**Kick-off: self-driving electric apple harvest platform**

A start-up that builds apple picking robots needs a carrier for them, and wants its first machines with growers next season. The platform creeps along the row, carries robots, takes fruit from them and from pickers on foot, and fills bins.

- Volume 40 a year. Aim for a works cost of €42,000 each, with tooling under €20,000.
- Rows are 3.2 m apart with a clear lane of 1.9 m. It must turn into the next row without shunting.
- Empty mass at most 1,400 kg, for the growers' trailers.
- Bins: 1,200 x 1,200 mm, 810 mm high, on three runners, 400 kg full. Empties are pushed across from a trailer deck 610 mm high. Full bins must end up on the ground in the row without a forklift. One bin every 25 minutes.
- Four picking places, two ahead and two alongside. Each takes fruit 1.6 to 2.1 m above ground and 1.2 m from the lane's middle; the front two also down to 1.1 m.
- Apples 70 to 95 mm, bruised no more than by hand picking.
- One robot each side: 150 kg, foot 230 mm wide, four M10 bolts at 620 x 130 mm, supplied with 48 V, 30 A and Ethernet. Each must come at least 500 mm closer to the trees.
- 48 V system, 7 kW. Eight hours' picking per charge, recharged within ten.
- Slopes to 10 %, 3 km/h between rows, rain, dust, 0 to 40 °C.
- People work around it. It must stop for anyone standing or lying ahead. Stop functions to ISO 13849 PL d, guards to ISO 13857.

We have a farm machinery builder's usual works, with machining, fabrication, painting and assembly, and regional suppliers for castings, mouldings, rubber, hydraulics and electronics.

**Design reasoning**

**Turning in a 3.2 m row**

The heaviest case is 1,200 kg of machine (my estimate), a 400 kg bin, two 150 kg robots and 20 kg of fruit on the way: 1,920 kg, or 18.8 kN. A 10 % slope takes 1.9 kN and soft ground at 0.1 another 1.9 kN. A bought drive axle with a 5 kW motor and 90:1 gearing gives 640 N m a wheel. On a 290 mm radius that is 4.4 kN, at 1.0 m/s.

Turning into the next row needs a 1.6 m radius at the rear axle. With a 2,000 mm wheelbase and a wide front axle, the inner wheel would have to turn atan(2,000 / (1,600 - 630)) = 64°, too much for ordinary knuckles. So I put two wheels close together, 245 mm either side of one upright spindle, and turn the whole fork 60°. The radius becomes 2,000 / tan 60° = 1,155 mm.

The price is a narrow front. One robot fully out stands about 750 mm outside the line between front and rear tyres, and over 800 mm with the wheels at full lock. The machine's own weight still holds it down about three times over on level ground. Across a 10 % slope less is left, depending on the robot's height: before release that must be worked out, then shown on a tilted floor at full lock. If it falls short, the decks can give up 100 mm of travel.

If the front carries half the machine and its share of the robots, 7.1 kN, a side slide at half that force bends the 60 mm bearing seat with 3.6 kN x 765 mm. That is 130 MPa, or some 290 MPa at the 1.5 mm shoulder radius, under the 325 MPa yield of S355 this thick; fatigue must be worked out before release. The 8 kN actuator has only 52 mm of lever left at full lock, so it gives 413 N m. Whether that turns loaded tyres at a standstill is to be tested; until then the controller must move the steering only while the machine rolls, a rule that isn't in the model yet.

**Getting a full bin onto the ground**

A table that sinks level to the ground needs the bin wholly behind the tyres, with its middle at least 890 mm behind the axle. I tip the table instead, about a pin just behind the axle line. The bin's middle then lies 630 mm behind the axle, and its rear edge meets the ground at 29° of the 30° available. A strap rated 4 kN holds the bin's 1.9 kN until then, and the machine drives out from under it.

Bin, table and tilt frame weigh on the pin with about 3,100 N m. The actuator's shortest lever, with the table level, is 288 mm, so it holds 11 kN. Over a rut, at 2.2 g, that becomes 24 kN. I buy one that moves 25 kN and holds 50 kN. If the two 120 x 60 x 5 rails took the whole rut moment of 6.8 kN m, they would see about 70 MPa.

The bin has to fill evenly. Either the filling head sweeps about inside it, or the bin turns. Turning keeps the delicate end simple, and the corners sweep 1.71 m with 5 mm of play, inside the lane. A slewing ring carries the table. A 25 N m worm motor turns it through a 15 to 95 tooth chain: about 155 N m at 7 rpm. The motor rides on the tilt frame, so no slip ring is needed.

**Apples from four places to one bin**

A bin holds roughly 350 kg of fruit, some 1,950 apples. In 25 minutes that is 1.3 a second, or one every three seconds from each place. Belts at 0.2 m/s are ample: an arm belt with finger rows every 120 mm brings 1.7 pockets a second.

Each place gets a conveyor arm. The front pair is 1,900 mm long, the upper pair 1,450 and 1,200 mm. The shortest decides: at 2.1 m height and swung square to the lane, its tip is 1.33 m from the middle.

Powering swing and tilt would add eight drives to every machine. The cost aim rules that out, since an arm is set once per row. The arms swing by hand against a clamp and tilt on lockable gas springs. With a front arm level, 500 N on 258 mm gives 129 N m. The arm asks about 105 N m empty and 150 N m loaded, so it nearly floats, and the lock takes the difference.

All four arms feed a 380 mm belt that rises at 16° over the cabinet and the bin's corners to a head drum at 1.85 m. Dropping fruit from there would bruise it. A second belt with long rubber fingers lowers it against a canvas onto a hinged, padded panel, and a brush sweeps it off. When fruit lifts the panel, a sensor makes the filler climb.

The filler's stroke is 810 mm, which takes the panel's padding from just over the table to 11 mm above the rim of an 810 mm bin. The filler weighs about 78 kg, or 765 N, against a 1,500 N actuator. A central actuator would stand in the fruit, and a second one would need synchronising and cost more. So one lifts at the side, 345 mm off centre. The 264 N m this makes loads each of four ball bushes with about 730 N sideways. The filler's overhang to the rear adds a little, still within the rated 980 N. A 10 mm cheek on each side and a tie across stiffen the conveyor's head against it.

**Robots and power**

Each robot stands on a deck that slides out 600 mm on two 50 x 50 x 4 tubes in plastic-lined sleeves. Fully out, 403 mm of tube stays in the sleeve while the robot hangs 880 mm beyond its mouth. The tubes see about 80 MPa. The liners carry 9.4 kN and drag with 1.9 kN at a friction of 0.2; the actuator pushes 2.5 kN.

Two 105 Ah lithium iron phosphate packs hold 10 kWh and weigh 116 kg. Lead cells, used to half their charge, would weigh nearly 600 kg and break the mass limit. The packs hang low on both sides, and the electrics sit in a fan-cooled cabinet under the main belt. Cables follow ledges and tubes, with free loops at the arm swivels, the steering and the filler.

One safety scanner looks ahead 640 mm above the ground. A second steers with the front wheels and scans at 166 mm, for someone lying down. Scanners and stop buttons open a safety relay that drops the contactors and closes the axle brake.

**Forty a year**

With €20,000 for tooling I use no moulds, dies or castings of our own. The frame is sawn hollow section, welded in jigs. Most sheet is laser-cut and folded, so its bends stay straight and the belt bed comes as two pans. Pickers' hands reach the cut edges, so all sheet is deburred and its edges are rounded to 0.5 mm straight after cutting, which costs bench time. Shafts and hubs are turned from bar. The slewing ring's seats are milled after welding, because heat pulls them out of flat. The axle, gear motors, actuators, bearings, belts and electronics are bought, all but one small interface board.

Assembly starts with the painted chassis, then steering, tilt frame with table, and drive axle. Batteries, decks and cabinet follow, then the front arms, the conveyor as a bench-built unit, the filler, and last the posts with the upper arms. Belts are laced in place, so a torn one changes without pulling a drum. The tail guard unbolts for tensioning.

**Check against the brief**

- Lane 1.9 m: met, 1.71 m with the bin turning. Next row without shunting: met, 2.31 m between rows.
- Mass 1,400 kg: 1,200 kg estimated, to be weighed.
- Bin size, 610 mm table height and setting down: met by geometry on nominal sizes, though the raised filler clears the bin's rim by only 11 mm, so the buyer must name the tallest bin and the lift's stroke must suit it; how the fruit and bin behave at 29° is to be tested. One bin in 25 minutes: met on belt capacity.
- Picking places: met. Both upper arms cover 1.38 to 2.34 m, and the front ones start at 0.93 m.
- Apple size and bruising: to be tested.
- Robots: bolt pattern, 48 V, Ethernet and travel met, with 600 mm; 30 A not shown, as fuse and socket are rated just that and must be sized for heat; 150 kg met at rest, 80 MPa against 355 MPa, to be tested over bumps.
- 48 V, 7 kW: met on ratings if belts and robots rest while it travels, with about 6 kW for the axle and 0.4 kW for controls. Picking takes 2.9 kW for robots and 1.0 kW for belts and table, while the axle creeps. The controller must still be made to hold the robots back on the move.
- Eight hours: missed if the robots draw their full 30 A, 2.9 kW together, as 10 kWh gives only 1.25 kW on average for everything; with thriftier robots, to be tested. At 30 A the robots alone take 23 kWh; three more packs would leave under 0.3 kW for the machine itself, and with housings add about 250 kg, which makes 1,450 kg and breaks the mass limit. So before release the buyer must cap the robots' average draw at what the 1.25 kW leaves beside belts, axle and controls; nothing in the model holds them to it. Recharge: 210 Ah at 30 A, seven hours, met.
- Slope and 3 km/h: met, 4.4 kN against 3.8 kN at 1.0 m/s; tipping across the slope, to be worked out, then tested.
- Weather: to be tested; at 40 °C the cabinet reaches 57 °C, which its devices' ratings must cover. PL d, guards and detection of people: to be assessed and tested. Nothing guards the turning bin's corners, which can pass at 0.66 m/s: they need a sensing field, or a limit on speed and force.
- Cost: neither the machine nor its tooling is costed; both need suppliers' prices before release. Hand-set arms, the single lift actuator, the bought axle and the absence of moulds serve it.

Weak spots still open: a rut can push the filler's bushes past their rating, with 1.6 kN each at 2.2 g, so larger ones must go in. Its foot may hang about 4 mm askew, to be shimmed out at the guide blocks. The low scanner hangs 130 mm off the ground; the buyer must say whether stones and ruts allow that. The steering actuator's eye has 0.5 mm of end play, which welding scatter may use up unless the lugs are welded over a spacer. The hub caps' fit, the screws that bear on the plastic slides, the room for a spanner beside the filler and the cables' passages are to be tried on the first machine.

design.py (build123d, millimetres) builds the pieces and their assembly, and ends with product, the parts list, where each made piece names the folder of its shop programs. Part 1 of 5:

FILE: design.py
"""X runs to the rear, -y is the left side, the origin lies under the front axle."""
import math
from collections import namedtuple

from build123d import *


# Wheels and steering
TYRE_R, TYRE_W, TYRE_LUGS = 290, 210, 14
RIM_R, RIM_FLANGE_R, RIM_W, RIM_DISC, RIM_INSET = 152.5, 170, 178, 5, 40
WHEELBASE, FRONT_FACE, REAR_FACE = 2000, 285, 670
STUD_R, STUDS, PILOT_D, HUB_FLANGE_D, HUB_FLANGE_T = 70, 5, 94, 170, 14  # five M14 on a 140 circle, 94 pilot
WHEEL_PLATE_D, WHEEL_PLATE_T = 220, 6
Journal = namedtuple("Journal", "shaft bore outside width cup cone span spacer thread pitch nut shim")  # span: shaft shoulder to the second bearing
HUB = Journal(50, 40, 80, 19.75, 16, 18, 75, 48.3, 35, 1.5, (50, 12), 50)  # taper roller bearings 30208
SPINDLE = Journal(70, 60, 95, 23, 17.5, 23, 110, 70, 55, 2, (75, 17), 75)  # taper roller bearings 32012 X
SEAL_ROOM, CAP_ROOM, NUT_SPARE, SHOULDER_R, SHIM_T = 10, 30, 2.25, 1.5, 1
SENSOR_FLANGE, SENSOR_SCREW_R, SENSOR_PLUG, MAGNET_D, MAGNET_T = 4, 54, 26, 10, 2
BLOCK_X, BLOCK_Y, BLOCK_LOW, BLOCK_TOP, SPIGOT_D, SPIGOT_L = 80, 120, 250, 370, 40, 36
STEER_Z, STEER_HOUSING_D, STEER_FLANGE_D, STEER_FLANGE_T, STEER_BOLT_R, HEAD_PLATE_T = 765, 120, 170, 15, 72, 20
STEER_LEVER, STEER_LEVER_Z, STEER_RANGE, STEER_TOP = 130, 700, 60, STEER_Z + SPINDLE.span + CAP_ROOM
AXLE_BOLTS, AXLE_PAD_T = [(x, y) for x in (-62, 62) for y in (-52, 52)], 12

# Chassis
RAIL_W, RAIL_H, RAIL_Y, RAIL_Z, RAIL_FRONT, RAIL_REAR = 60, 120, 200, 420, 750, 2100
RAIL_LOW, RAIL_TOP, RAIL_GAP = RAIL_Z - RAIL_H / 2, RAIL_Z + RAIL_H / 2, 2 * RAIL_Y - RAIL_W
COLUMN, COLUMN_X = 150, 675
NOSE_W, NOSE_H, NOSE_Y, NOSE_LOW, NOSE_FRONT = 50, 80, 100, 770, -340
NOSE_TOP = NOSE_LOW + NOSE_H
NOSE_DECK_X, NOSE_DECK_Y, NOSE_DECK_T, NOSE_LIP, NOSE_BOLT_X, CRUSH_D = (-350, 100), 240, 4, 60, (-135, 60), 18
NOSE_STOP_Y, NOSE_STOP_DROP = 185, 36
SCANNER_X, SCANNER_PLATE_T, SCANNER_H, SCANNER_BOLTS = -280, 6, 160, [(0, -35), (0, 35)]
LOW_SCANNER_Z, SCANNER_ARM_T, SCANNER_ARM_H, SCANNER_LEAD_X = 290, 4, 40, -190  # a second scanner steers with the front wheels; its plane, 166 high, meets a person who lies on the ground
BIG, SMALL, WALL, SLEEVE_WALL = 60, 50, 4, 4.5  # the two square tubes of the frame
POST_X, POST_Y, POST_D, SOCKET_TOP, SOCKET_BOLT_Z = 310, 450, 51, 1290, 1230
POST_FOOT, POST_HOLE = NOSE_TOP + BIG, 12.25
STRUT_X, STRUT_LAP, STRUT_TOP_W, SIDE_RAIL_Z = 1650, 50, 40, 1140
BEARER_X, BEARER_LEG_X, FLOOR_X, FLOOR_Y, FLOOR_T = (755, 1575), (800, 1500), (770, 1570), 330, 5
LUG_T, LUG_W, LUG_REACH, FORK_GAP, PIN_D = 8, 40, 55, 24, 12  # forks for the actuators' 12 mm eyes
Ram = namedtuple("Ram", "pin gap lug boss rod tube gear length")  # an actuator with its forks; gear and length are measured from its rear eye
LIGHT_RAM = Ram(PIN_D, FORK_GAP, LUG_T, LUG_W, 24, 50, (25, 75), 220)
HEAVY_RAM = Ram(16, 30, 10, 52, 36, 70, (35, 95), 240)  # the full table hangs on it over ruts
COLLAR_W = 15  # the steering actuator's lugs run right round the column
MOUNT_T, MOUNT_BOLT = 6, 60

# Side decks: drawn in, they stay 25 or more from every fixed part, and they move only while the pendant's enabling switch is held
DECK_Z, DECK_T, DECK_IN, DECK_OUT, DECK_X, DECK_NOTCH, DECK_TAIL = 870, 3, 360, 700, (430, 1720), (1595, 505), (1930, 742)
KICK_X, KICK_TOP, KICK_LIP = (790, 1590), 1040, 45
SLIDE_Z, SLIDE_L, DECK_STROKE = 832, 1370, 600
SLIDE_SPAN, DECK_DRIVE_X, ANCHOR_L = 620, {-1: 990, 1: 1310}, 60
SLIDE_X = {s: (x, x + SLIDE_SPAN) for s, x in ((-1, 795), (1, 885))}
SLEEVE, LINER_SCREW_Y = 70, 300  # precision tube EN 10305-5, lined with plastic tube
CORNER_TUBE, CORNER_TUBE_X, CORNER_RIB_T = 40, 1575, 6  # they carry the corner behind the last slide
PACKER_L, ROBOT_BOLT_Y = DECK_OUT - DECK_IN - 20, (545, 675)  # four M10 over the slides take a picking robot: 230 wide and of any height, it stays 25 outside the side rail
FLOOR_TOP = SLIDE_Z + SLEEVE / 2 + FLOOR_T

# Battery housings and cabinet
HOUSING_L, HOUSING_W, HOUSING_H, HOUSING_T, HOUSING_END_T = 760, 436, 380, 2, 3
HOUSING_X, HOUSING_Y, BRACKET, BRACKET_L = {-1: 880, 1: 1230}, 452, 40, 435
WINDOW_Z, WINDOW_OUT, WINDOW_IN, ISOLATOR_Z = (95, 355), 335, (120, 180), 62
BATTERY_SIZE, BATTERY_Y, BATTERY_BOLT_X, BATTERY_BOLT_Y = (690, 280, 345), -10, (-80, 300), (-100, 100)
DRAIN_D, DRAINS = 16, [(x, y) for x in (-190, 190) for y in (-360, 0, 360)]  # beside the battery, at both ends and under the master switch
TERMINAL_X, TERMINAL_Z, LID_SCREW_Y, LID_SCREW_Z = (130, 180), 260, 150, 360
CABINET_X, CABINET_D, CABINET_W, CABINET_H, CABINET_T = 1300, 258, 660, 400, 2
PLINTH_Y, PLINTH_L, PLINTH_BOLT_X = 300, 230, (50, 190)
CABINET_Z = FLOOR_TOP + RAIL_H + CABINET_T + CABINET_H / 2
CABINET_STOP, DOOR_FRAME, DOOR_SEAL, DOOR_GAP = (140, 110), 22, 3, 2  # the foam is squeezed by a third
DOOR_X, DOOR_Y = CABINET_W / 2, CABINET_H / 2 + CABINET_T
DOOR_SCREWS = [(x * (DOOR_X - DOOR_FRAME / 2), y * (DOOR_Y - DOOR_FRAME / 2)) for x in (-1, 0, 1) for y in (-1, 0, 1) if x or y]
TRAY_W, TRAY_H, TRAY_Z, TRAY_T, CLINCH_HOLE = 600, 360, 30, 5, 6.4
ENTRY_X, ENTRY_WAYS, ENTRY_PITCH, ENTRY_T = 160, 20, 20, 14  # cable entry strips
ENTRY_SCREW = ENTRY_WAYS * ENTRY_PITCH / 2 + 12
BOARD_L, BOARD_W, BOARD_T, BOARD_AT, BOARD_LIFT = 120, 80, 1.6, (0, 110), 10
BOARD_HOLES = [(x, y) for x in (-55, 0, 55) for y in (-35, 35)]
BOARD_PLUG_X, BOARD_PLUG_Y = (-48, -36, -24, -10, 6, 24, 45), -25
DEVICES = {  # size, and places on the gear tray
    "Computer": ((170, 110, 55), [(-190, 90)]),
    "Motor driver": ((150, 70, 45), [(190, 135), (190, 60), (190, -15)]),
    "Converter": ((170, 80, 55), [(-190, -12)]),
    "Safety relay": ((140, 45, 70), [(0, 35)]),
    "Precharge resistor": ((90, 28, 30), [(0, -15)]),
    "Inverter": ((190, 110, 70), [(-180, -115)]),
    "Contactor": ((90, 60, 70), [(15, -140), (15, -72)]),
    "Main fuse": ((150, 40, 40), [(190, -140)]),
    "Branch fuses": ((150, 40, 40), [(190, -85)]),
}
ANTENNA_AT, ANTENNA_D = (-186, 172), 50
VENTS, VENT_CUT, VENT_FRAME, VENT_T, FAN_DEPTH = {"Filter fan": (-180, -85), "Outlet filter": (180, 85)}, 124, 156, 6, 56  # the fan blows at the inverter
VENT_SCREWS = [(x * 70, y * 70) for x in (-1, 1) for y in (-1, 1)]
SOCKET_AT, RESET_AT, PENDANT_GLAND, PENDANT_AT, PENDANT_SIZE = (190, -110), (200, 110), (130, -110), (55, 80), (80, 200, 55)  # depth and height on the side walls
STATION, STATION_H, STATION_U, STATION_AT = 68, 53, 2080, (2645, 1810)  # stop buttons beside the filler, right and left
EAR, EAR_T, CHARGER_SIZE, CHARGER_X = 8, 3, (280, 300, 150), 1100
EARTH_AT = (CHARGER_X, -240)

# Turntable: it tips about a pin over the rear axle until the bin's rear edge stands on the ground. A strap from side stop to side stop holds the bin
# until then; once that is let go, the machine drives out from under it. The empty bin is pushed on from a high-deck trailer.
# The filler stops with the fruit 120 under the rim, at 400 kg in all: tipped, the fruit climbs the rear wall by 90 at most.
TABLE_X, TABLE_D, TABLE_TOP, TABLE_T, MAT_T = 2630, 840, 610, 5, 3
BIN, BIN_PLAY, TONGUE_W, TONGUE_R, BIN_STOP_H, BIN_STOP_ANGLE = 1200, 5, 160, 520, 70, 75  # the 1200 square fruit bin on three runners
STRAP_X, STRAP_UP, STRAP_FOOT_T = 55, 38, 5  # the strap's reel is bolted to the right stop, and its hook goes into the left one
TABLE_ARM, TABLE_ARM_R, RIB_T, RIB_R = (80, 40, 3), (42, 515), 6, (70, 405)
HINGE_X, HINGE_Z, HINGE_PIN_D, HINGE_TUBE_D, HINGE_TUBE_L, TILT_RANGE = 2010, 440, 25, 45, 332, 30  # the bin lands at 29 degrees
TILT_TUBE, TILT_LEVER_L, TILT_TUBE_WALL, TILT_WEB_Y, TILT_WEB_T, REAR_MEMBER_X = (-330, 150), 70, 9, 96, 10, 1100  # the tube is measured from the hinge
TILT_TUBE_L = 2 * (TILT_WEB_Y + TILT_WEB_T + 5)
TILT_EYE, TILT_ANCHOR = (TILT_TUBE[0] - TILT_LEVER_L, TILT_TUBE[1]), (REAR_MEMBER_X + RAIL_W / 2 + LUG_REACH, RAIL_Z)
TILT_PLATE_Z, TILT_PLATE_T, RING_SEAT = 487, 15, 2
INDEX_R, INDEX_GAP = 114, 2  # the sensor switches at 4, and only the head of a bolt under the hub comes so near
RING_OD, RING_RACE, RING_ID, RING_H, RING_STEP, RING_OUTER_R, RING_INNER_R, RING_BOLTS = 400, 338, 276, 38, 8, 185, 152.5, 8
RING_Z, RING_GROOVE, RING_SPIGOT = TILT_PLATE_Z + TILT_PLATE_T - RING_SEAT, (RING_OD + 0.1, RING_RACE - 6), RING_ID - 0.1
CHAIN_PITCH, CHAIN_ROLLER, CHAIN_GAP, CHAIN_W, TOOTH_T = 12.7, 8.51, 7.75, 17, 6  # roller chain 08B-1
PINION_TEETH, TABLE_TEETH, BRUSH_TEETH, TABLE_LINKS, BRUSH_LINKS = 15, 95, 18, 114, 62
TABLE_HUB_D, TABLE_HUB_BORE, TABLE_HUB_T, TABLE_SPIGOT_L = 340, 150, 10, 10
TABLE_HUB_Z = RING_Z + RING_H + RING_STEP + TOOTH_T
BAND_R, BAND_T, BAND_H, BAND_SEAM, BAND_EDGE = (76, 210), 2, 68, 0.5, 6.5  # guard round the table chain
BAND_Z, BAND_SCREW_U, BAND_SCREW_ANGLE = TILT_PLATE_Z + TILT_PLATE_T / 2 - BAND_EDGE, (40, 280), 15
PAN_R, PAN_T = 415, 2  # closes the arms from below, and the guard from above
NUT_PLATE_T, CHAIN_TAKE_UP, RING_SINK = 15, (-2, 15), 13  # enough to take out a pair of links
CLAMP_HOLE_R, CLAMP_HOLE_ANGLE = 92, 30  # four holes, inside the index sensor's track, hold the tilt plate and the hub down on the mill
SPROCKET_L, SPROCKET_HUB, SPROCKET_SCREW_Z = 25, 42, 14

# Main conveyor: u runs up the belt from the tail drum, v stands square to it
TAIL, SLOPE, CONVEYOR_L = (-40, 1150), 16, 2535
SIDE_Y, SIDE_T, SIDE_V, SIDE_X, HEAD_Z = 296, 4, (-100, 130), (-145, 2575), (1750, 2010)
DRUM_D, DRUM_L, DRUM_WALL, DISC_T, DISC_IN, SHAFT_D = 80, 400, 4, 4, 5, 20
CROWN = 0.5  # every drum's outer quarters taper by this on the radius, so that its belt runs in the middle
BELT_W, BELT_T, CLEAT_H, CLEAT_PITCH = 380, 3, 22, 100
BED_U, BED_L, BED_T, BED_V = 130, 1155, 2, 39.5  # two pans for the 1250 brake
CUSHION_U = (20, 2600)  # from the chute to the filler
SKIRT_U, SKIRT_V, SKIRT_T, STRIP_W, STRIP_T, SKIRT_SCREWS = (-30, 2540), (105, 185), 3, 25, 3, 7
STRIP_V = SKIRT_V[0] + STRIP_W / 2
HOOD_U, HOOD_W, HOOD_V, HOOD_T, HOOD_SCREWS, HOOD_LIP_V, HOOD_FLAP_T = 2570, 40, (105, 255), 3, (-9, 9), 232, 2
CHUTE_END, CHUTE_SLOPE, CHUTE_WING, CHUTE_T, PAD_T = (-54, 1224), 16, 65, 3, 10
CHUTE_R, CHUTE_NECK, CHUTE_RIM_W, CHUTE_RIM_H = 97, 195, 12, 25  # its nose lies round both swivel axes, inside the swinging cheeks
TENSION_U, TENSION_BLOCK, JACK_L, TAKE_UP = 85, 20, 80, (-20, 10)  # the jack screws have 24 of travel, and the main belt is tight after 8
LEDGE_U, LEDGE_V, LEDGE_W, LEDGE_T = (70, 1500), SIDE_V[0] + 5, 60, 3  # carries the cables to the nose
TAIL_GUARD_U, TAIL_GUARD_T, TAIL_WALL_H, TAIL_NOTCH, TAIL_LIP = (-120, 305), 2, 219, (52, 20), (-95, 60, 30)  # it closes the trough round the tail drum
BELT_COVER_U = (TAIL_GUARD_U[1] + 2, 920)  # it goes on from the tail guard, and ends over 850 from the tail drum's nip (ISO 13857)
TAIL_SCREW_U, BELT_COVER_SCREW_U, LEDGE_SCREW_Y, TAIL_LIP_SCREW = (90, 270), (400, 650, 900), SIDE_Y - LEDGE_W + 9, (-80, -79)
HEAD_TIE, HEAD_TIE_AT, HEAD_CHEEK_T, HEAD_CHEEK_X = 40, (2418, 1745), 10, 2478  # tie and cheeks make a stiff U that takes the moment of the one-sided lift
HEAD_Y = SIDE_Y + SIDE_T + HEAD_CHEEK_T
FLANGE_BOLT, FLANGE_END, FLANGE_T, GRUB_Z = 45, 56.5, 12, 29.5  # flange bearings UCFL204
GEARBOX_T, KEY_W, KEY_L, KEY_DEPTH, KEY_TOP = 72, 6, 20, 3.5, 12.8  # keys DIN 6885 A 6 x 6 x 20
KEYWAY_W, KEYWAY_L = KEY_W - 0.02, KEY_L - 0.02  # P9, the key sits tight
CLAMP_SCREW_Y, CLAMP_L = (-170, 0, 170), 410

# Bin filler
FILLER_X, FILLER_Y, FILLER_Z, FILLER_T, FILLER_LIP, LIFT_STROKE = (2470, 2680), 242, (900, 2110), 3, 32, 810
FINGER_X, FINGER_Z, FINGER_L, FINGER_ROWS, FINGERS, FINGER_PITCH = 2630, (1110, 1950), 115, 16, 9, 45
FINGER_D = (18, 10)  # at the root and at the tip, which passes 11 from the canvas
TIES, TIE_D = [(FINGER_X, 1300), (FINGER_X, 1660), (2610, 1480)], 25
ROD_X, ROD_Y, ROD_D, HOLDER_Z, HOLDER_SIZE, HOLDER_SCREW, ROD_SEAT = 2525, 270, 25, (920, 2075), (60, 50, 30), 20, 20
GUIDE_Z, GUIDE_SIZE, GUIDE_WING = (1790, 1970), (76, 51.5, 67), 42  # housed ball bushes 25: plain ones would jam, as the actuator lifts at one side
GUIDE_SCREWS = [(x, z) for x in (-27, 27) for z in (-25, 25)]
GUIDE_BOLTS = [(ROD_X + x, level + z) for level in GUIDE_Z for x, z in GUIDE_SCREWS]
LIFT_Y, LIFT_EYE_Z, LIFT_BOLT_X, LIFT_BOLT_Z = 345, 835, 32, (1840, 1920)
LIFT_BOLTS = [(ROD_X + x, z) for x in (-LIFT_BOLT_X, LIFT_BOLT_X) for z in LIFT_BOLT_Z]
GUARD_X, GUARD_Z, GUARD_T = (2422, 2700), (1750, 2010), 3
CANVAS_X, CANVAS_T, CANVAS_BAR_Z, CANVAS_BAR, ROLLER_R, ROLLER_Z = 2460, 1, 1770, (30, 8), 26, 915
CANVAS_WRAP, CANVAS_TAIL = 330, 2  # degrees of cloth that never leave the roller, and its straight end
LIP_TIP = (3, 28)  # from the canvas bar's front edge: 3 clear of the cleats
ROLLER_X = CANVAS_X + CANVAS_T + ROLLER_R
ROLLER_GUARD_W, ROLLER_GUARD_Y, ROLLER_GUARD_OFF = 30, 222, 20  # the white strip across the canvas's foot
BRUSH_R, BRUSH_ANGLE, BRUSH_ARM_T, GUARD_POSTS = 110, -55, 6, (100, 190)
CHAIN_Y, CHAIN_GUARD_Y = FILLER_Y + BRUSH_ARM_T + 20, FILLER_Y + BRUSH_ARM_T + 45
CHAIN_GUARD_ENDS, CHAIN_GUARD_HALF = (50, 58), (41, 49)  # at the drum and at the brush
PANEL_AT, PANEL_SLOPE, PANEL_L, PANEL_Y, PANEL_T = (2505, 870), 42, 350, FILLER_Y - FILLER_T - 1, 2
PANEL_STEEL_L, PANEL_SOFT, UNDER_PAD_T = 290, 150, 20  # from there down the fruit meets only foam
PANEL_HINGE, PANEL_STOP, PANEL_RANGE, PANEL_SENSOR = (2578, 925), 60, 12, (2642, 957)

# Conveyor arms: x runs from the root drum to the tip
ARM_L, ARM_IN, ARM_T, ARM_Z = {"Long": 1900, "Middle": 1450, "Short": 1200}, 80, 3, (-35, 70)
ARM_DRUM_D, ARM_DRUM_L, ARM_DRUM_WALL, ARM_BELT_W, ARM_BELT_T, ARM_SHAFT_D = 60, 150, 3, 140, 2, 25
ARM_FINGER_H, ARM_FINGER_Y, ARM_ROW_PITCH = 40, (-44, 0, 44), 120  # they hold 60 to 110 mm fruit at 50 degrees
ARM_BED_X, ARM_BED_END, ARM_BED_H, ARM_BED_Z, RIVET_Z, RIVET_D = 80, 50, 40, 29.5, 10, 5
TRUNNION_D, TRUNNION_L, TRUNNION_SCREW_R, ARM_GEARBOX_T, COVER_BOSS = 75, 20, 30.5, 50, 7
COVER_X, COVER_Z, COVER_DEPTH, COVER_T, COVER_SCREWS = (-65, 195), 75, 48, 1.5, [(-30, -30), (30, 30)]
PIVOT, CHEEK_Y, CHEEK_T, CHEEK_R, BASE_T, BASE_X, CHEEK_BOLT_X = (100, 270), 87, 6, 74, 20, (-50, 150), (72, 134)
STRUT_EYE, STRUT_POINT, STOP_R, BAR_D, SHOULDER_D, SHOULDER_L = (200, 30), (550, 8), 62, 16, 10, 10.2
FRONT_TILT, UPPER_TILT = (-15, 50), (-15, 35)
PUSH_STROKE, TRACTION_STROKE = 270, 230  # of the gas springs: the arms meet their stops first
FRONT_SWING, UPPER_SWING = 60, 110  # each arm swings outward from the middle, where its neighbour lies
SWIVEL_GAP, SWIVEL_PLATE_T, SWIVEL_D, SWIVEL_L, SWIVEL_SCREW_R, SWIVEL_PIN_D, SWIVEL_WASHER_T = 4, 12, 90, 100, 38, 35, 4
CLAMP_R, CLAMP_BOSS_D, WASHER_T, THIN_WASHER_T = 100, 18, 3, 2
SWIVEL_X, SWIVEL_Y, SWIVEL_Z, STAND_X, STAND_Y, STAND_T = -220, 115, 1150, (-345, -160), 235, 4
STAND_H = SWIVEL_Z - SWIVEL_GAP - SWIVEL_PLATE_T - NOSE_TOP - NOSE_DECK_T
JIB_REACH, JIB_HEADING, JIB_Z, POST_TOP = 470, 45, {-1: 2025, 1: 1925}, {-1: 2480, 1: 2350}
JIB_SLEEVE, JIB_BOLT_DROP, JIB_GUSSET, JIB_GUSSET_T = (-130, 90), 70, (150, 125), 6
ARMS = {"left front": ("Long", 45.5), "right front": ("Long", 43), "left upper": ("Middle", 13.5), "right upper": ("Short", 16.5)}
FLAP_T, FLAP_W, FLAP_R, FLAP_SLOPE, FLAP_DROP, FLAP_WALL = 3, 200, 10, 15, 125, 42  # padded slides under the upper swivels; the drop is from the drum's axis to the pad
FLAP_AHEAD, FLAP_BEHIND, FLAP_TAIL = 100, {-1: 205, 1: 20}, 110  # along the slide from the swivel's axis: 110 mm fruit passes under its end, and lifts its soft tail
FLAP_SHELF, FLAP_SHELF_T, FLAP_SCREW_Y, FLAP_BRACKET_U = (5, 75), 4, 50, (640, 690)

SENSOR_PITCH = 1  # proximity sensors M12 x 1
PRESS, BALL_PRESS = 0.02, 0.01  # a side, in the seats of taper bearings and bushes, and of ball bearings
PITCH = {3: 0.5, 5: 0.8, 6: 1, 8: 1.25, 10: 1.5, 12: 1.75, 14: 2, 16: 2, 20: 2.5}  # ISO metric coarse
CLEAR = {3: 3.2, 5: 5.5, 6: 6.6, 8: 9, 10: 11, 12: 13, 14: 15.5, 16: 17.5}
HEXAGON = {6: (10, 4, 5.2, 7), 8: (13, 5.3, 6.8, 9.2), 10: (16, 6.4, 8.4, 11.4), 12: (18, 7.5, 10.8, 14.4), 14: (21, 8.8, 0, 0), 16: (24, 10, 0, 0), 20: (30, 0, 18, 24)}  # flats, head, nut, nut with insert
BUTTON = {3: (5.7, 1.65, 2), 5: (9.5, 2.75, 3), 6: (10.5, 3.3, 4), 8: (14, 4.4, 5)}  # head, height, key
X, Y, Z = Vector(1, 0, 0), Vector(0, 1, 0), Vector(0, 0, 1)
LOW = (Align.CENTER, Align.CENTER, Align.MIN)
SIDES = {-1: "left", 1: "right"}


# ---------------------------------------------------------------- places worked out from the sizes
def polar(r, angle, centre=(0, 0)):
    return centre[0] + r * math.cos(math.radians(angle)), centre[1] + r * math.sin(math.radians(angle))


def circle_of(r, count, start=0):
    return [polar(r, start + 360 * k / count) for k in range(count)]


def spaced(first, last, count):
    return [first + (last - first) * k / (count - 1) for k in range(count)]


def turned_by(point, angle, centre=(0, 0)):
    return polar(point[1], angle + 90, polar(point[0], angle, centre))


def on(origin, z=Z, x=None):
    """A place with its z and x along these directions."""
    z = Vector(z)
    return Plane(origin, x_dir=x if x is not None else (Y if abs(z.X) > 0.9 else X), z_dir=z).location


def upright(s, inner, thick, at=(0, 0)):
    """The place of a plate drawn in x and z, on side s, with its inner face that far from the middle."""
    return on((at[0], -inner if s < 0 else inner + thick, at[1]), -Y)


def slope(u, v):
    return turned_by((u, v), SLOPE, TAIL)


def edge_z(x, v):
    """Height of the conveyor's line v above the place x."""
    return TAIL[1] + (x - TAIL[0]) * math.tan(math.radians(SLOPE)) + v / math.cos(math.radians(SLOPE))


def beam_top(x):
    return round(edge_z(x - SMALL / 2, SIDE_V[0]) - 0.5)


def pitch_r(teeth):
    return CHAIN_PITCH / 2 / math.sin(math.pi / teeth)


def chain_path(teeth, links):
    """Centre distance from the pinion, the pins of the chain, and the angle of a tooth gap on each wheel."""
    r1, r2, centres = pitch_r(PINION_TEETH), pitch_r(teeth), links * CHAIN_PITCH / 2
    for _ in range(40):
        lean = math.degrees(math.asin((r1 - r2) / centres))
        run, wrap = centres * math.cos(math.radians(lean)) / CHAIN_PITCH, teeth * (0.5 - lean / 180)
        centres += (links - 2 * run - wrap - PINION_TEETH * (0.5 + lean / 180)) * CHAIN_PITCH / 2
    pins = []
    for k in range(links):
        if k < run:
            pins.append(polar(k * CHAIN_PITCH, -lean, polar(r1, 90 - lean)))
        elif k < run + wrap:
            pins.append(polar(r2, 90 - lean - (k - run) * 360 / teeth, (centres, 0)))
        elif k < 2 * run + wrap:
            pins.append(polar((k - run - wrap) * CHAIN_PITCH, 180 + lean, polar(r2, lean - 90, (centres, 0))))
        else:
            pins.append(polar(r1, lean - 90 - (k - 2 * run - wrap) * 360 / PINION_TEETH))
    return centres, pins, (90 - lean, 90 - lean - (math.ceil(run) - run) * 360 / teeth)


def strut_length(tilt, hung):
    """Eye to eye, with the arm at that tilt."""
    s = -1 if hung else 1
    return math.dist(STRUT_EYE, turned_by((STRUT_POINT[0], s * STRUT_POINT[1]), s * tilt, PIVOT))


def tilt_ram_length(angle):
    return math.dist(TILT_ANCHOR, turned_by(TILT_EYE, -angle, (HINGE_X, HINGE_Z)))


def steer_ram_length(angle):
    return math.dist((COLUMN_X, -STEER_LEVER), polar(STEER_LEVER, angle - 90))


def rivet_x(length):
    return [round(x) for x in spaced(ARM_BED_X + 40, length - ARM_BED_END - 40, length // 380 + 1)]


def jib_swivel(s):
    return polar(JIB_REACH, -s * JIB_HEADING, (POST_X, s * POST_Y))


def downhill(x, y, z, angle):
    """A place whose x runs down to the rear."""
    way = Vector(math.cos(math.radians(angle)), 0, -math.sin(math.radians(angle)))
    return on((x, y, z), way.cross(Y), way)


def flap_place(s):
    """The upper end of a slide's underside."""
    return downhill(*jib_swivel(s), JIB_Z[s] - PIVOT[1] - FLAP_DROP, FLAP_SLOPE) * Pos(-FLAP_AHEAD, 0, -PAD_T - FLAP_T)


TABLE_CENTRES, TABLE_PINS, TABLE_PHASE = chain_path(TABLE_TEETH, TABLE_LINKS)
BRUSH_CENTRES, BRUSH_PINS, BRUSH_PHASE = chain_path(BRUSH_TEETH, BRUSH_LINKS)
BAND_TURN = math.degrees(math.acos((BAND_R[0] - BAND_R[1]) / TABLE_CENTRES))
BRUSH_AT = polar(BRUSH_CENTRES, BRUSH_ANGLE, (FINGER_X, FINGER_Z[0]))
SKIRT_SCREW_U = spaced(SKIRT_U[0] + 35, SKIRT_U[1] - 75, SKIRT_SCREWS)
DECK_RAM = (DECK_OUT - DECK_T - LUG_REACH) + (RAIL_Y - SMALL / 2 - LUG_REACH)
RAMS = {  # eye to eye, drawn in and pushed out
    "Steering": (math.floor(steer_ram_length(STEER_RANGE)), math.ceil(steer_ram_length(-STEER_RANGE))),
    "Tilt": (math.floor(tilt_ram_length(0)), math.ceil(tilt_ram_length(TILT_RANGE))),
    "Deck": (DECK_RAM, DECK_RAM + DECK_STROKE),
    "Lift": (LIFT_STROKE + 120, 2 * LIFT_STROKE + 120),
}
STRUTS = {hung: sorted(strut_length(tilt, hung) for tilt in (UPPER_TILT if hung else FRONT_TILT)) for hung in (False, True)}  # eye to eye, at the arm's stops


def strut_ends(hung):
    """Eye to eye, at the ends of the spring's own stroke."""
    middle, stroke = round(sum(STRUTS[hung]) / 2), TRACTION_STROKE if hung else PUSH_STROKE
    return middle - stroke / 2, middle + stroke / 2


def ram_size(name):
    return HEAVY_RAM if name == "Tilt" else LIGHT_RAM


def pin_length(size):
    return size.gap + 2 * size.lug + 0.2


# ---------------------------------------------------------------- sketches and features that many pieces share
def outline(*corners, plane=Plane.XY):
    """A closed sketch through (x, y) or (x, y, corner radius)."""
    with BuildSketch(plane, mode=Mode.PRIVATE) as sketch:
        Polygon(*[c[:2] for c in corners], align=None)
        for x, y, radius in (c for c in corners if len(c) > 2):
            fillet(sketch.vertices().sort_by_distance((x, y))[0], radius)
    return sketch.sketch


def section(*corners):
    """Half the section of a round piece, as (radius, z)."""
    return outline(*corners, plane=Plane.XZ)


def oblong(x0, x1, y0, y1, radius=0, plane=Plane.XY):
    return outline(*[(x, y, radius) if radius else (x, y) for x, y in ((x0, y0), (x1, y0), (x1, y1), (x0, y1))], plane=plane)


def disc(d, bore=0, plane=Plane.XY):
    with BuildSketch(plane, mode=Mode.PRIVATE) as sketch:
        Circle(d / 2)
        if bore:
            Circle(bore / 2, mode=Mode.SUBTRACT)
    return sketch.sketch


def hexagon(flats, z=0):
    with BuildSketch(Plane.XY.offset(z), mode=Mode.PRIVATE) as sketch:
        RegularPolygon(flats / 2, 6, major_radius=False)
    return sketch.sketch


def box_section(w, h, wall):
    """Hollow section EN 10219."""
    with BuildSketch(mode=Mode.PRIVATE) as sketch:
        RectangleRounded(w, h, 1.5 * wall)
        RectangleRounded(w - 2 * wall, h - 2 * wall, 0.5 * wall, mode=Mode.SUBTRACT)
    return sketch.sketch


def channel_section(w, h, wall):
    """Stock channel, its back on y = 0."""
    x = w / 2
    return outline((-x, 0), (x, 0), (x, h), (x - wall, h), (x - wall, wall), (wall - x, wall), (wall - x, h), (-x, h))


def loop_round(r1, r2, centres):
    """The figure that a band makes round two wheels, at the origin and at x = centres."""
    turn = math.degrees(math.acos((r1 - r2) / centres))
    with BuildSketch(mode=Mode.PRIVATE) as sketch:
        with BuildLine():
            small = ThreePointArc(polar(r1, turn), (-r1, 0), polar(r1, -turn))
            large = ThreePointArc(polar(r2, turn, (centres, 0)), (centres + r2, 0), polar(r2, -turn, (centres, 0)))
            Line(small @ 0, large @ 0)
            Line(small @ 1, large @ 1)
        make_face()
    return sketch.sketch


def slot(a, b, width, plane=Plane.XY):
    with BuildSketch(plane, mode=Mode.PRIVATE) as sketch:
        SlotCenterPoint(((a[0] + b[0]) / 2, (a[1] + b[1]) / 2), b, width)
    return sketch.sketch


def arc_slot(centre, radius, start, end, width, plane=Plane.XY):
    start, end = sorted((start, end))
    outer, inner = [[polar(radius + way * width / 2, a, centre) for a in (start, (start + end) / 2, end)] for way in (1, -1)]
    with BuildSketch(plane, mode=Mode.PRIVATE) as sketch:
        with BuildLine():
            ThreePointArc(*outer)
            ThreePointArc(outer[2], polar(width / 2, end + 90, polar(radius, end, centre)), inner[2])
            ThreePointArc(*inner)
            ThreePointArc(inner[0], polar(width / 2, start - 90, polar(radius, start, centre)), outer[0])
        make_face()
    return sketch.sketch


def bend_section(plane, thick, radius, angle, straight):
    """A bend that leaves the edge of a sheet, and the straight beyond it."""
    inner, outer = [[polar(r, a - 90, (0, thick + radius)) for a in (0, angle / 2, angle)] for r in (radius, radius + thick)]
    with BuildSketch(plane, mode=Mode.PRIVATE) as sketch:
        with BuildLine():
            ThreePointArc(*outer)
            Polyline(outer[2], polar(straight, angle, outer[2]), polar(straight, angle, inner[2]), inner[2])
            ThreePointArc(*inner)
            Line(inner[0], outer[0])
        make_face()
    return sketch.sketch


def flange(a, b, thick, height, radius=None, angle=90):
    """Folds a flange up from the edge a to b of a sheet that lies left of it, to that height over the sheet's underside."""
    radius, along = radius or thick, Vector(b) - Vector(a)
    plane = Plane(Vector(b), x_dir=along.cross(Z), z_dir=-along)
    extrude(bend_section(plane, thick, radius, angle, height - radius - thick), along.length, dir=-along)


def channel(half, y0, y1, thick, height, radius=None):
    """A sheet with flanges folded up at x = -half and half."""
    x = half - thick - (radius or thick)
    extrude(oblong(-x, x, y0, y1), thick)
    flange((x, y0), (x, y1), thick, height, radius)
    flange((-x, y1), (-x, y0), thick, height, radius)


def cut(sketch, reach=3000):
    extrude(sketch, reach, both=True, mode=Mode.SUBTRACT)


def rounds(points, d, length, place=Location(), mode=Mode.ADD):
    with Locations(*[place * Pos(x, y) for x, y in points]):
        Cylinder(d / 2, length, align=LOW, mode=mode)


def holes(points, d, depth=100, place=Location()):
    """Holes from the place's plane along its z."""
    rounds(points, d, depth, place, Mode.SUBTRACT)


def cross_holes(heights, d, way=X, reach=100):
    for z in heights:
        holes([(0, 0)], d, 2 * reach, on(Vector(0, 0, z) - way * reach, way))


def drilled(points, d, depth, place=Location()):
    """Blind holes that end in the drill's point."""
    holes(points, d, depth, place)
    with Locations(*[place * Pos(x, y, depth) for x, y in points]):
        Cone(d / 2, 0, 0.3 * d, align=LOW, mode=Mode.SUBTRACT)


def tapped(points, d, depth, place=Location()):
    """Blind threads, drilled three pitches deeper."""
    holes(points, d, depth, place)
    drilled(points, d - PITCH[d], depth + 3 * PITCH[d], place)


def block(x0, x1, y0, y1, z0, z1, radius=0, mode=Mode.ADD):
    extrude(oblong(x0, x1, y0, y1, radius, Plane.XY.offset(z0)), z1 - z0, mode=mode)


def keyway(z, shaft=SHAFT_D):
    """For a parallel key on the +x side of a shaft along z."""
    plane = Plane((shaft / 2 - KEY_DEPTH, 0, z), x_dir=Z, z_dir=X)
    extrude(slot((KEY_W / 2 - KEY_L / 2, 0), (KEY_L / 2 - KEY_W / 2, 0), KEYWAY_W, plane), KEY_W, mode=Mode.SUBTRACT)


def keyed_bore():
    cut(disc(SHAFT_D))
    cut(oblong(0, KEY_TOP, -KEY_W / 2, KEY_W / 2))


def tooth_ring(teeth, plane=Plane.XY):
    """Teeth for chain 08B-1, with a gap on +x."""
    r, seat, step = pitch_r(teeth), 0.52 * CHAIN_ROLLER, 360 / teeth
    mouth = polar(seat, 115 + step / 2, (r, 0))
    tip = polar(0.36 * CHAIN_PITCH, 25 + step / 2, mouth)
    with BuildSketch(plane, mode=Mode.PRIVATE) as sketch:
        with BuildLine():
            for k in range(teeth):
                a, b, c, d, e, f = [turned_by(p, (k + n) * step) for p, n in (((mouth[0], -mouth[1]), 0), ((r - seat, 0), 0), (mouth, 0), (tip, 0), ((tip[0], -tip[1]), 1), ((mouth[0], -mouth[1]), 1))]
                ThreePointArc(a, b, c)
                Polyline(c, d, e, f)
        make_face()
    return sketch.sketch


def box_tube(w, h, wall, length, vent=False):
    with BuildPart() as tube:
        extrude(box_section(w, h, wall), length)
        if vent:  # lets the air out while both ends are welded shut
            holes([(0, 0)], 6, h, on((0, 0, length / 2), -Y))
    return tube.part


def round_tube(d, wall, length):
    with BuildPart() as tube:
        extrude(disc(d, d - 2 * wall), length)
    return tube.part


def flat_ring(d, bore, thick):
    with BuildPart() as ring:
        extrude(disc(d, bore), thick)
    return ring.part


# ---------------------------------------------------------------- chassis
def make_rail():
    with BuildPart() as rail:
        extrude(box_section(RAIL_W, RAIL_H, 5), RAIL_REAR - RAIL_FRONT)
        holes([(HINGE_Z - RAIL_Z, 0)], HINGE_PIN_D, 2 * RAIL_W, on((-RAIL_W, 0, HINGE_X - RAIL_FRONT), X))
    return rail.part


def make_front_member():
    return box_tube(RAIL_W, RAIL_H, 5, RAIL_GAP, vent=True)


def make_rear_member():
    return box_tube(RAIL_W, RAIL_H, 5, RAIL_GAP, vent=True)


def make_column():
    return box_tube(COLUMN, COLUMN, 5, NOSE_TOP - RAIL_LOW)


def make_column_cap():
    with BuildPart() as cap:
        extrude(oblong(2 - COLUMN / 2, COLUMN / 2 - 2, 2 - COLUMN / 2, COLUMN / 2 - 2, 6), 3)
    return cap.part


def make_nose_rail():
    with BuildPart() as rail:
        extrude(box_section(NOSE_W, NOSE_H, 5), RAIL_FRONT - NOSE_FRONT)
        cross_holes([x - NOSE_FRONT for x in NOSE_BOLT_X], CRUSH_D + 0.25, Y)
    return rail.part


def make_head_plate():
    with BuildPart() as plate:
        extrude(oblong(-90, 90, -COLUMN / 2, COLUMN / 2), HEAD_PLATE_T)
        cut(disc(STEER_HOUSING_D + 0.6))
        holes(circle_of(STEER_BOLT_R, 6), 10)
    return plate.part


def make_scanner_plate():
    with BuildPart() as plate:
        extrude(oblong(-50, 50, -NOSE_Y - 10, NOSE_Y + 10, 6), SCANNER_PLATE_T)
        holes(SCANNER_BOLTS, CLEAR[6])
    return plate.part


def make_cross_beam():
    return box_tube(BIG, BIG, WALL, 2 * POST_Y + BIG)


def make_post_socket():
    with BuildPart() as socket:
        extrude(box_section(BIG, BIG, WALL), SOCKET_TOP - POST_FOOT)
        cross_holes([SOCKET_BOLT_Z - POST_FOOT], POST_HOLE, Y)
        cross_holes([20], 6, X)  # drain
    return socket.part


def make_front_beam():
    return box_tube(SMALL, SMALL, WALL, 2 * POST_Y - BIG, vent=True)


def make_rear_beam():
    return box_tube(SMALL, SMALL, WALL, 2 * POST_Y + SMALL)


def make_side_rail():
    return box_tube(40, BIG, 3, STRUT_X - SMALL / 2 - POST_X - BIG / 2, vent=True)


def make_strut():
    return box_tube(SMALL, SMALL, SLEEVE_WALL, SOCKET_TOP - RAIL_TOP - BIG, vent=True)


def make_strut_top():
    return box_tube(STRUT_TOP_W, STRUT_TOP_W, WALL, beam_top(STRUT_X) - SMALL - SOCKET_TOP + STRUT_LAP)


def make_conveyor_lug():
    with BuildPart() as lug:
        extrude(outline((-20, 0), (20, 0), (20, MOUNT_BOLT + 20, 15), (-20, MOUNT_BOLT + 20, 15)), MOUNT_T)
        holes([(0, MOUNT_BOLT)], CLEAR[12])
    return lug.part


def make_bearer():
    return box_tube(SMALL, SMALL, WALL, BEARER_X[1] - BEARER_X[0])


def make_bearer_leg():
    return box_tube(SMALL, SMALL, WALL, SLIDE_Z - SLEEVE / 2 - SMALL - RAIL_TOP, vent=True)


def liner_screw_holes(d):
    for s in SIDES:
        holes([(0, 0)], d, SLEEVE, on((0, 0, FLOOR_Y + s * LINER_SCREW_Y), -Y))


def make_deck_sleeve():
    with BuildPart() as sleeve:
        extrude(box_section(SLEEVE, SLEEVE, SLEEVE_WALL), 2 * FLOOR_Y)
        liner_screw_holes(6)
    return sleeve.part


def make_deck_liner():
    """The slide runs dry in it; the tips of two screws keep it in its sleeve."""
    with BuildPart() as liner:
        extrude(box_section(BIG, BIG, SLEEVE_WALL), 2 * FLOOR_Y)
        liner_screw_holes(CLEAR[6])
    return liner.part


def make_anchor_stub():
    return box_tube(SMALL, SMALL, WALL, ANCHOR_L)


def make_floor():
    with BuildPart() as floor:
        extrude(oblong(*FLOOR_X, -FLOOR_Y, FLOOR_Y, 10), FLOOR_T)
        holes([(CHARGER_X + s * (CHARGER_SIZE[0] / 2 + EAR), 0) for s in SIDES] + [EARTH_AT], 5)
        cut(slot(*[(CABINET_X + ENTRY_X, s * ENTRY_WAYS * ENTRY_PITCH / 2) for s in SIDES], 18))  # cable way
    return floor.part


def make_plinth():
    with BuildPart() as plinth:
        extrude(box_section(RAIL_W, RAIL_H, 5), PLINTH_L)
        for z in PLINTH_BOLT_X:
            holes([(0, 0)], CLEAR[8], RAIL_H, on((0, 0, z), Y))
    return plinth.part


def make_axle_pad():
    with BuildPart() as pad:
        extrude(oblong(-88, 88, -78, 78, 12), AXLE_PAD_T)
        holes(AXLE_BOLTS, CLEAR[16])
    return pad.part


def make_battery_bracket():
    with BuildPart() as bracket:
        extrude(channel_section(BRACKET, BRACKET, WALL), BRACKET_L)
        cross_holes([HOUSING_Y + y - RAIL_Y - RAIL_W / 2 for y in BATTERY_BOLT_Y], CLEAR[10], Y)
    return bracket.part


def make_clevis_lug():
    with BuildPart() as lug:
        extrude(outline((-LUG_W / 2, 0), (LUG_W / 2, 0), (LUG_W / 2, LUG_REACH + 20, 18), (-LUG_W / 2, LUG_REACH + 20, 18)), LUG_T)
        holes([(0, LUG_REACH)], PIN_D + 0.2)
    return lug.part


def make_anchor_lug():
    """As high as the member behind it, so that the tilt actuator pulls on its flanges and not on its wall."""
    root, r = RAIL_H / 2 - 8, HEAVY_RAM.boss / 2
    with BuildPart() as lug:
        extrude(outline((-root, 0), (root, 0), (root, 12, 10), (r - 4, LUG_REACH + r, r - 2), (4 - r, LUG_REACH + r, r - 2), (-root, 12, 10)), HEAVY_RAM.lug)
        holes([(0, LUG_REACH)], HEAVY_RAM.pin + 0.2)
    return lug.part


def make_steering_collar():
    """Drawn about the column. Welded all round, it leads the actuator's push into the four walls along their planes."""
    rim, hole, r = COLUMN / 2 + COLLAR_W, COLUMN / 2 + 0.5, LUG_W / 2
    with BuildPart() as collar:
        extrude(outline((-rim, -rim, 15), (-r, -rim, 6), (-r, -STEER_LEVER - r, 18), (r - 8, -STEER_LEVER - r, 18), (rim, -rim, 20), (rim, rim, 15), (-rim, rim, 15)), LUG_T)
        cut(oblong(-hole, hole, -COLUMN / 2, hole + 0.5, 8))  # it bears on the wall at its lug; the seam bridges the play at the others
        holes([(0, -STEER_LEVER)], PIN_D + 0.2)
    return collar.part


def make_deck_lug():
    """It reaches up to the deck plate, which takes the actuator's push."""
    top = SLIDE_Z - DECK_Z + DECK_T
    with BuildPart() as lug:
        extrude(outline((top, 0), (LUG_W / 2, 0), (LUG_W / 2, LUG_REACH + 20, 18), (top, LUG_REACH + 40)), LUG_T)
        holes([(0, LUG_REACH)], PIN_D + 0.2)
    return lug.part


def make_crush_sleeve():
    return round_tube(CRUSH_D, (CRUSH_D - CLEAR[10]) / 2, NOSE_H)


# ---------------------------------------------------------------- steering and wheels
def journal_tip(j):
    return j.span + j.width + j.nut[1] + NUT_SPARE


def journal(j, shoulder):
    """A shaft from its spigot, over the filleted shoulder and both taper bearings, to the tip of its thread."""
    r, spigot, seat, thread, root = j.shaft / 2, SPIGOT_D / 2 - 0.1, j.bore / 2 - 0.01, j.thread / 2, j.thread / 2 - 0.8 * j.pitch
    step, tip = shoulder + j.span + j.width - 1, shoulder + journal_tip(j)
    with BuildPart() as shaft:
        revolve(section((0, -SPIGOT_L), (spigot - 1, -SPIGOT_L), (spigot, 1 - SPIGOT_L), (spigot, 0), (r, 0), (r, shoulder - 1.5), (r - 0.8, shoulder), (seat, shoulder, SHOULDER_R), (seat, step - 1), (seat - 1, step),
                        (root, step), (root, step + 2 * j.pitch), (thread, step + 2 * j.pitch), (thread, tip - 0.8 * j.pitch), (root, tip), (0, tip)), Axis.Z)
    return shaft.part


def taper_bore(j):
    """Outline of the bore for two taper bearings, seal and cap, from the cap's end down; z = 0 at the shaft's shoulder."""
    r, end = j.outside / 2 - PRESS, j.span + CAP_ROOM
    return [(r + 1, end), (r, end - 1), (r, j.span), (r - 5, j.span), (r - 5, j.width), (r, j.width), (r, 1 - SEAL_ROOM), (r + 1, -SEAL_ROOM)]


SPINDLE_SHOULDER, STUB_SHOULDER = STEER_Z - BLOCK_TOP, FRONT_FACE - HUB.span - BLOCK_Y / 2


def make_spindle():
    return journal(SPINDLE, SPINDLE_SHOULDER)


def make_stub_axle():
    return journal(HUB, STUB_SHOULDER)


def cone_spacer(j):
    """Stock tube, faced 1 mm short: shims are picked at assembly so that 0.03 to 0.1 of end play is left with the nut drawn up tight."""
    r, bore, length = j.spacer / 2, j.bore / 2 + 0.15, j.span + j.width - 2 * j.cone - SHIM_T
    with BuildPart() as spacer:
        revolve(section((bore, 0), (r - 0.5, 0), (r, 0.5), (r, length - 0.5), (r - 0.5, length), (bore, length)), Axis.Z)
    return spacer.part


def make_spindle_spacer():
    return cone_spacer(SPINDLE)


def make_hub_spacer():
    return cone_spacer(HUB)


def make_axle_block():
    with BuildPart() as axle:
        block(-BLOCK_X / 2, BLOCK_X / 2, -BLOCK_Y / 2, BLOCK_Y / 2, BLOCK_LOW - TYRE_R, BLOCK_TOP - TYRE_R)
        for s in SIDES:
            holes([(0, 0)], SPIGOT_D, SPIGOT_L + 2, on((0, s * BLOCK_Y / 2, 0), -s * Y))
        holes([(0, 0)], SPIGOT_D, SPIGOT_L + 2, on((0, 0, BLOCK_TOP - TYRE_R), -Z))
    return axle.part


def make_steering_lever():
    with BuildPart() as lever:
        extrude(outline((-48, -55, 42), (STEER_LEVER + 20, -19, 16), (STEER_LEVER + 20, 19, 16), (-48, 55, 42)), LUG_T)
        cut(disc(SPINDLE.shaft + 0.4))
        holes([(STEER_LEVER, 0)], PIN_D + 0.2)
    return lever.part


def make_scanner_arm():
    """Drawn upside down, with y forward from the steering axis; its flanges shield the scanner from what the tyres throw."""
    with BuildPart() as arm:
        channel(BLOCK_Y / 2, BLOCK_X / 2, 55 - SCANNER_X, SCANNER_ARM_T, SCANNER_ARM_H)
        holes([(y, -SCANNER_X - x) for x, y in SCANNER_BOLTS], CLEAR[6], SCANNER_ARM_T)
        holes([(0, -SCANNER_LEAD_X)], 22, SCANNER_ARM_T)
    return arm.part


def make_steering_housing():
    r, rim, seat, end = STEER_HOUSING_D / 2, STEER_FLANGE_D / 2, STEER_FLANGE_T - SEAL_ROOM, SPINDLE.span + CAP_ROOM
    with BuildPart() as housing:
        revolve(section((rim - 1, -SEAL_ROOM), (rim, 1 - SEAL_ROOM), (rim, seat), (r, seat), (r, end - 1), (r - 1, end), *taper_bore(SPINDLE)), Axis.Z)
        tapped(circle_of(SENSOR_SCREW_R, 3, 60), 5, 11, on((0, 0, end), -Z))
        holes(circle_of(STEER_BOLT_R, 6), CLEAR[10], STEER_FLANGE_T, Pos(0, 0, -SEAL_ROOM))
    return housing.part

def make_hub():
    r, rim, back, end = PILOT_D / 2 - 0.05, HUB_FLANGE_D / 2, HUB.span - HUB_FLANGE_T, HUB.span + CAP_ROOM
    with BuildPart() as hub:
        revolve(section((r + 2, -SEAL_ROOM), (r + 3, 1 - SEAL_ROOM), (r + 3, back), (rim, back), (rim, HUB.span), (r, HUB.span), (r, end - 1), (r - 1, end), *taper_bore(HUB)), Axis.Z)
        holes(circle_of(STUD_R, STUDS), 14, HUB_FLANGE_T, Pos(0, 0, back))
    return hub.part


def make_wheel_plate():
    with BuildPart() as plate:
        extrude(disc(WHEEL_PLATE_D, PILOT_D + 0.6), WHEEL_PLATE_T)
        holes(circle_of(STUD_R, STUDS), CLEAR[14])
    return plate.part


# ---------------------------------------------------------------- side decks
def make_deck_plate():
    edge = DECK_OUT - DECK_T
    with BuildPart() as plate:
        extrude(outline((DECK_X[0], DECK_IN), (DECK_NOTCH[0], DECK_IN, 5), (*DECK_NOTCH, 10), (DECK_X[1], DECK_NOTCH[1]), (DECK_X[1], edge), (DECK_X[0], edge)), DECK_T)
        holes([(x, y) for s in SIDES for x in SLIDE_X[s] for y in ROBOT_BOLT_Y], CLEAR[10])
    return plate.part


def make_deck_skirt():
    with BuildPart() as skirt:
        extrude(outline((DECK_X[0], 765, 25), (1230, 755, 60), (1300, 725, 60), (DECK_TAIL[0], 700, 15), (*DECK_TAIL, 15), (DECK_X[1], DECK_Z, 20), (DECK_X[0], DECK_Z)), DECK_T)
    return skirt.part


def make_deck_tail():
    """The fender over the rear wheel, cut back for the corners of the turning bin."""
    length = math.dist((DECK_X[1], DECK_Z), DECK_TAIL) - 10
    with BuildPart() as tail:
        extrude(outline((0, DECK_NOTCH[1]), (length, DECK_OUT - 14, 5), (length, DECK_OUT - DECK_T), (0, DECK_OUT - DECK_T)), DECK_T)
    return tail.part


def make_deck_front():
    with BuildPart() as front:
        extrude(oblong(DECK_IN, DECK_OUT - DECK_T, 790, DECK_Z - DECK_T), DECK_T)
    return front.part


def make_kick_plate():
    with BuildPart() as plate:
        extrude(outline((DECK_X[0], DECK_Z), (KICK_X[1], DECK_Z), (KICK_X[1], KICK_TOP, 25), (KICK_X[0], KICK_TOP, 25), (KICK_X[0] - 20, DECK_Z + KICK_LIP, 20), (DECK_X[0], DECK_Z + KICK_LIP, 10)), DECK_T)
        cut(oblong(820, 910, 895, 995, 12))
        cut(oblong(1315, 1560, 895, 995, 12))
    return plate.part


def make_deck_slide():
    return box_tube(SMALL, SMALL, WALL, SLIDE_L)


def make_deck_packer():
    with BuildPart() as packer:
        block(-15, 15, 0, DECK_Z - DECK_T - SLIDE_Z - SMALL / 2, -PACKER_L / 2, PACKER_L / 2)
        cross_holes([y - (DECK_IN + DECK_OUT) / 2 for y in ROBOT_BOLT_Y], 10, Y)
    return packer.part


def make_corner_tube():
    return box_tube(CORNER_TUBE, CORNER_TUBE, 3, DECK_OUT - DECK_T - DECK_IN)


def make_corner_rib():
    length = DECK_X[1] - 4 - CORNER_TUBE_X - CORNER_TUBE / 2
    with BuildPart() as rib:
        extrude(outline((0, 0), (0, 4 - CORNER_TUBE), (25, 4 - CORNER_TUBE, 40), (length, -12, 6), (length, 0)), CORNER_RIB_T, dir=Z)
    return rib.part


# ---------------------------------------------------------------- battery housings, cabinet
def make_battery_housing():
    """Drawn with x across: the windows are on the +x side."""
    with BuildPart() as housing:
        channel(HOUSING_W / 2, -HOUSING_L / 2, HOUSING_L / 2, HOUSING_T, HOUSING_H)
        for s in SIDES:
            window = outline((s * WINDOW_IN[0], WINDOW_Z[0], 15), (s * WINDOW_OUT, WINDOW_Z[0], 15), (s * WINDOW_OUT, WINDOW_Z[1], 15), (s * WINDOW_IN[1], WINDOW_Z[1], 15), plane=Plane.YZ.offset(HOUSING_W / 2))
            cut(window, 10)
        holes([(0, ISOLATOR_Z)], 22.3, HOUSING_W, on((0, 0, 0), X))
        holes([(x, TERMINAL_Z) for x in TERMINAL_X], 20.2, HOUSING_W / 2, on((-HOUSING_W / 2, 0, 0), X))
        holes([(y, x) for x in BATTERY_BOLT_X for y in BATTERY_BOLT_Y], CLEAR[10], HOUSING_T)
        holes(DRAINS, DRAIN_D, HOUSING_T)
    return housing.part


def make_housing_end():
    x = HOUSING_W / 2
    with BuildPart() as end:
        extrude(outline((-x, 0, 4), (x, 0, 4), (x, HOUSING_H - 3), (-x, HOUSING_H - 3)), HOUSING_END_T)
        holes([(s * LID_SCREW_Y, LID_SCREW_Z) for s in SIDES], CLINCH_HOLE)
    return end.part


def make_housing_lid():
    with BuildPart() as lid:
        channel(HOUSING_L / 2 + HOUSING_END_T + HOUSING_T, -HOUSING_W / 2, HOUSING_W / 2, HOUSING_T, 36)
        holes([(s * LID_SCREW_Y, HOUSING_H + HOUSING_T - LID_SCREW_Z) for s in SIDES], CLEAR[5], 2 * HOUSING_L, on((-HOUSING_L, 0, 0), X))
    return lid.part


def make_cabinet_body():
    across = on((-CABINET_W, 0, 0), X)
    with BuildPart() as body:
        channel(CABINET_W / 2, -CABINET_H / 2, CABINET_H / 2, CABINET_T, CABINET_D)
        holes([CABINET_STOP[::-1]], 22.3, 2 * CABINET_W, across)
        holes([SOCKET_AT[::-1]], 20.2, 2 * CABINET_W, across)
        holes([RESET_AT[::-1]], 22.3, CABINET_W, on((0, 0, 0), X))
        holes([PENDANT_GLAND[::-1]], 20.2, CABINET_W, on((0, 0, 0), X))
        holes([ANTENNA_AT], 20.2, CABINET_T)
    return body.part


def cabinet_end(bolted):
    half = ENTRY_WAYS * ENTRY_PITCH / 2
    with BuildPart() as end:
        extrude(outline((0, -CABINET_W / 2, 4), (CABINET_D, -CABINET_W / 2), (CABINET_D, CABINET_W / 2), (0, CABINET_W / 2, 4)), CABINET_T)
        cut(oblong(ENTRY_X - 12, ENTRY_X + 12, -half, half, 3))
        holes([(ENTRY_X, s * ENTRY_SCREW) for s in SIDES], CLINCH_HOLE)
        if bolted:
            holes([(x, s * PLINTH_Y) for x in PLINTH_BOLT_X for s in SIDES], CLEAR[8])
    return end.part


def make_cabinet_bottom():
    return cabinet_end(True)


def make_cabinet_top():
    return cabinet_end(False)


def door_sheet(thick, hole, window=False):
    with BuildPart() as sheet:
        extrude(oblong(-DOOR_X, DOOR_X, -DOOR_Y, DOOR_Y, 2), thick)
        holes(DOOR_SCREWS, hole)
        if window:
            cut(oblong(DOOR_FRAME - DOOR_X, DOOR_X - DOOR_FRAME, DOOR_FRAME - DOOR_Y, DOOR_Y - DOOR_FRAME, 6))
    return sheet.part


def make_door_frame():
    return door_sheet(CABINET_T, CLINCH_HOLE, window=True)


def make_door_seal():
    return door_sheet(DOOR_SEAL, CLEAR[5], window=True)


def make_cabinet_door():
    with BuildPart() as door:
        add(door_sheet(CABINET_T, CLEAR[5]))
        for x, y in VENTS.values():
            cut(oblong(x - VENT_CUT / 2, x + VENT_CUT / 2, y - VENT_CUT / 2, y + VENT_CUT / 2, 2))
            holes(VENT_SCREWS, CLINCH_HOLE, place=Pos(x, y))
    return door.part


def make_gear_tray():
    """Drawn face down."""
    with BuildPart() as tray:
        channel(TRAY_W / 2, -TRAY_H / 2, TRAY_H / 2, TRAY_T, TRAY_Z - CABINET_T)
        holes([(x + s * (size[0] / 2 + EAR), -y) for size, places in DEVICES.values() for x, y in places for s in SIDES], 5, TRAY_T)
        holes([(BOARD_AT[0] + x, -BOARD_AT[1] - y) for x, y in BOARD_HOLES], 3, TRAY_T)
        cut(slot((ANTENNA_AT[0], -ANTENNA_AT[1]), (ANTENNA_AT[0], -TRAY_H), 44))  # room for the antenna's nut
    return tray.part


def make_interface_board():
    with BuildPart() as board:
        extrude(oblong(-BOARD_L / 2, BOARD_L / 2, -BOARD_W / 2, BOARD_W / 2), BOARD_T)
        holes(BOARD_HOLES, CLEAR[3])
    return board.part


# ---------------------------------------------------------------- turntable
def band_screws(s):
    """Where the screws of one half of the guard enter the tilt plate's edge, about the pinion; z points outward."""
    flank, back = s * BAND_TURN, s * BAND_SCREW_ANGLE
    places = [(turned_by((BAND_R[0], -s * u), flank), flank) for u in BAND_SCREW_U] + [(polar(BAND_R[1], back, (TABLE_CENTRES, 0)), back)]
    return [on(Vector(point), Vector(polar(1, angle)), Z) for point, angle in places]


def make_tilt_plate():
    """Drawn about the pinion. The seat that centres the slewing ring is milled after welding."""
    axis, (near, far) = (TABLE_CENTRES, 0), CHAIN_TAKE_UP
    with BuildPart() as plate:
        extrude(loop_round(*BAND_R, TABLE_CENTRES), TILT_PLATE_T, dir=Z)
        with BuildSketch(Plane.XY.offset(TILT_PLATE_T)):
            with Locations(axis):
                add(disc(*RING_GROOVE))
        extrude(amount=-RING_SEAT, mode=Mode.SUBTRACT)
        holes([axis], 120)
        holes([polar(RING_OUTER_R, 22.5 + 45 * k, axis) for k in range(RING_BOLTS)], 10)
        holes([polar(CLAMP_HOLE_R, CLAMP_HOLE_ANGLE + 90 * k, axis) for k in range(4)], CLEAR[8])
        for x, width in ((FLANGE_BOLT, CLEAR[10]), (0, 32)):  # the gear motor slides to tension the chain
            cut(slot((x - near, 0), (-x - far, 0), width))
        holes([polar(INDEX_R, 0, axis)], 12)
        for screw in band_screws(-1) + band_screws(1):
            tapped([(0, 0)], 5, 12, Pos(0, 0, TILT_PLATE_T / 2) * screw * Rot(180, 0, 0))
    return plate.part
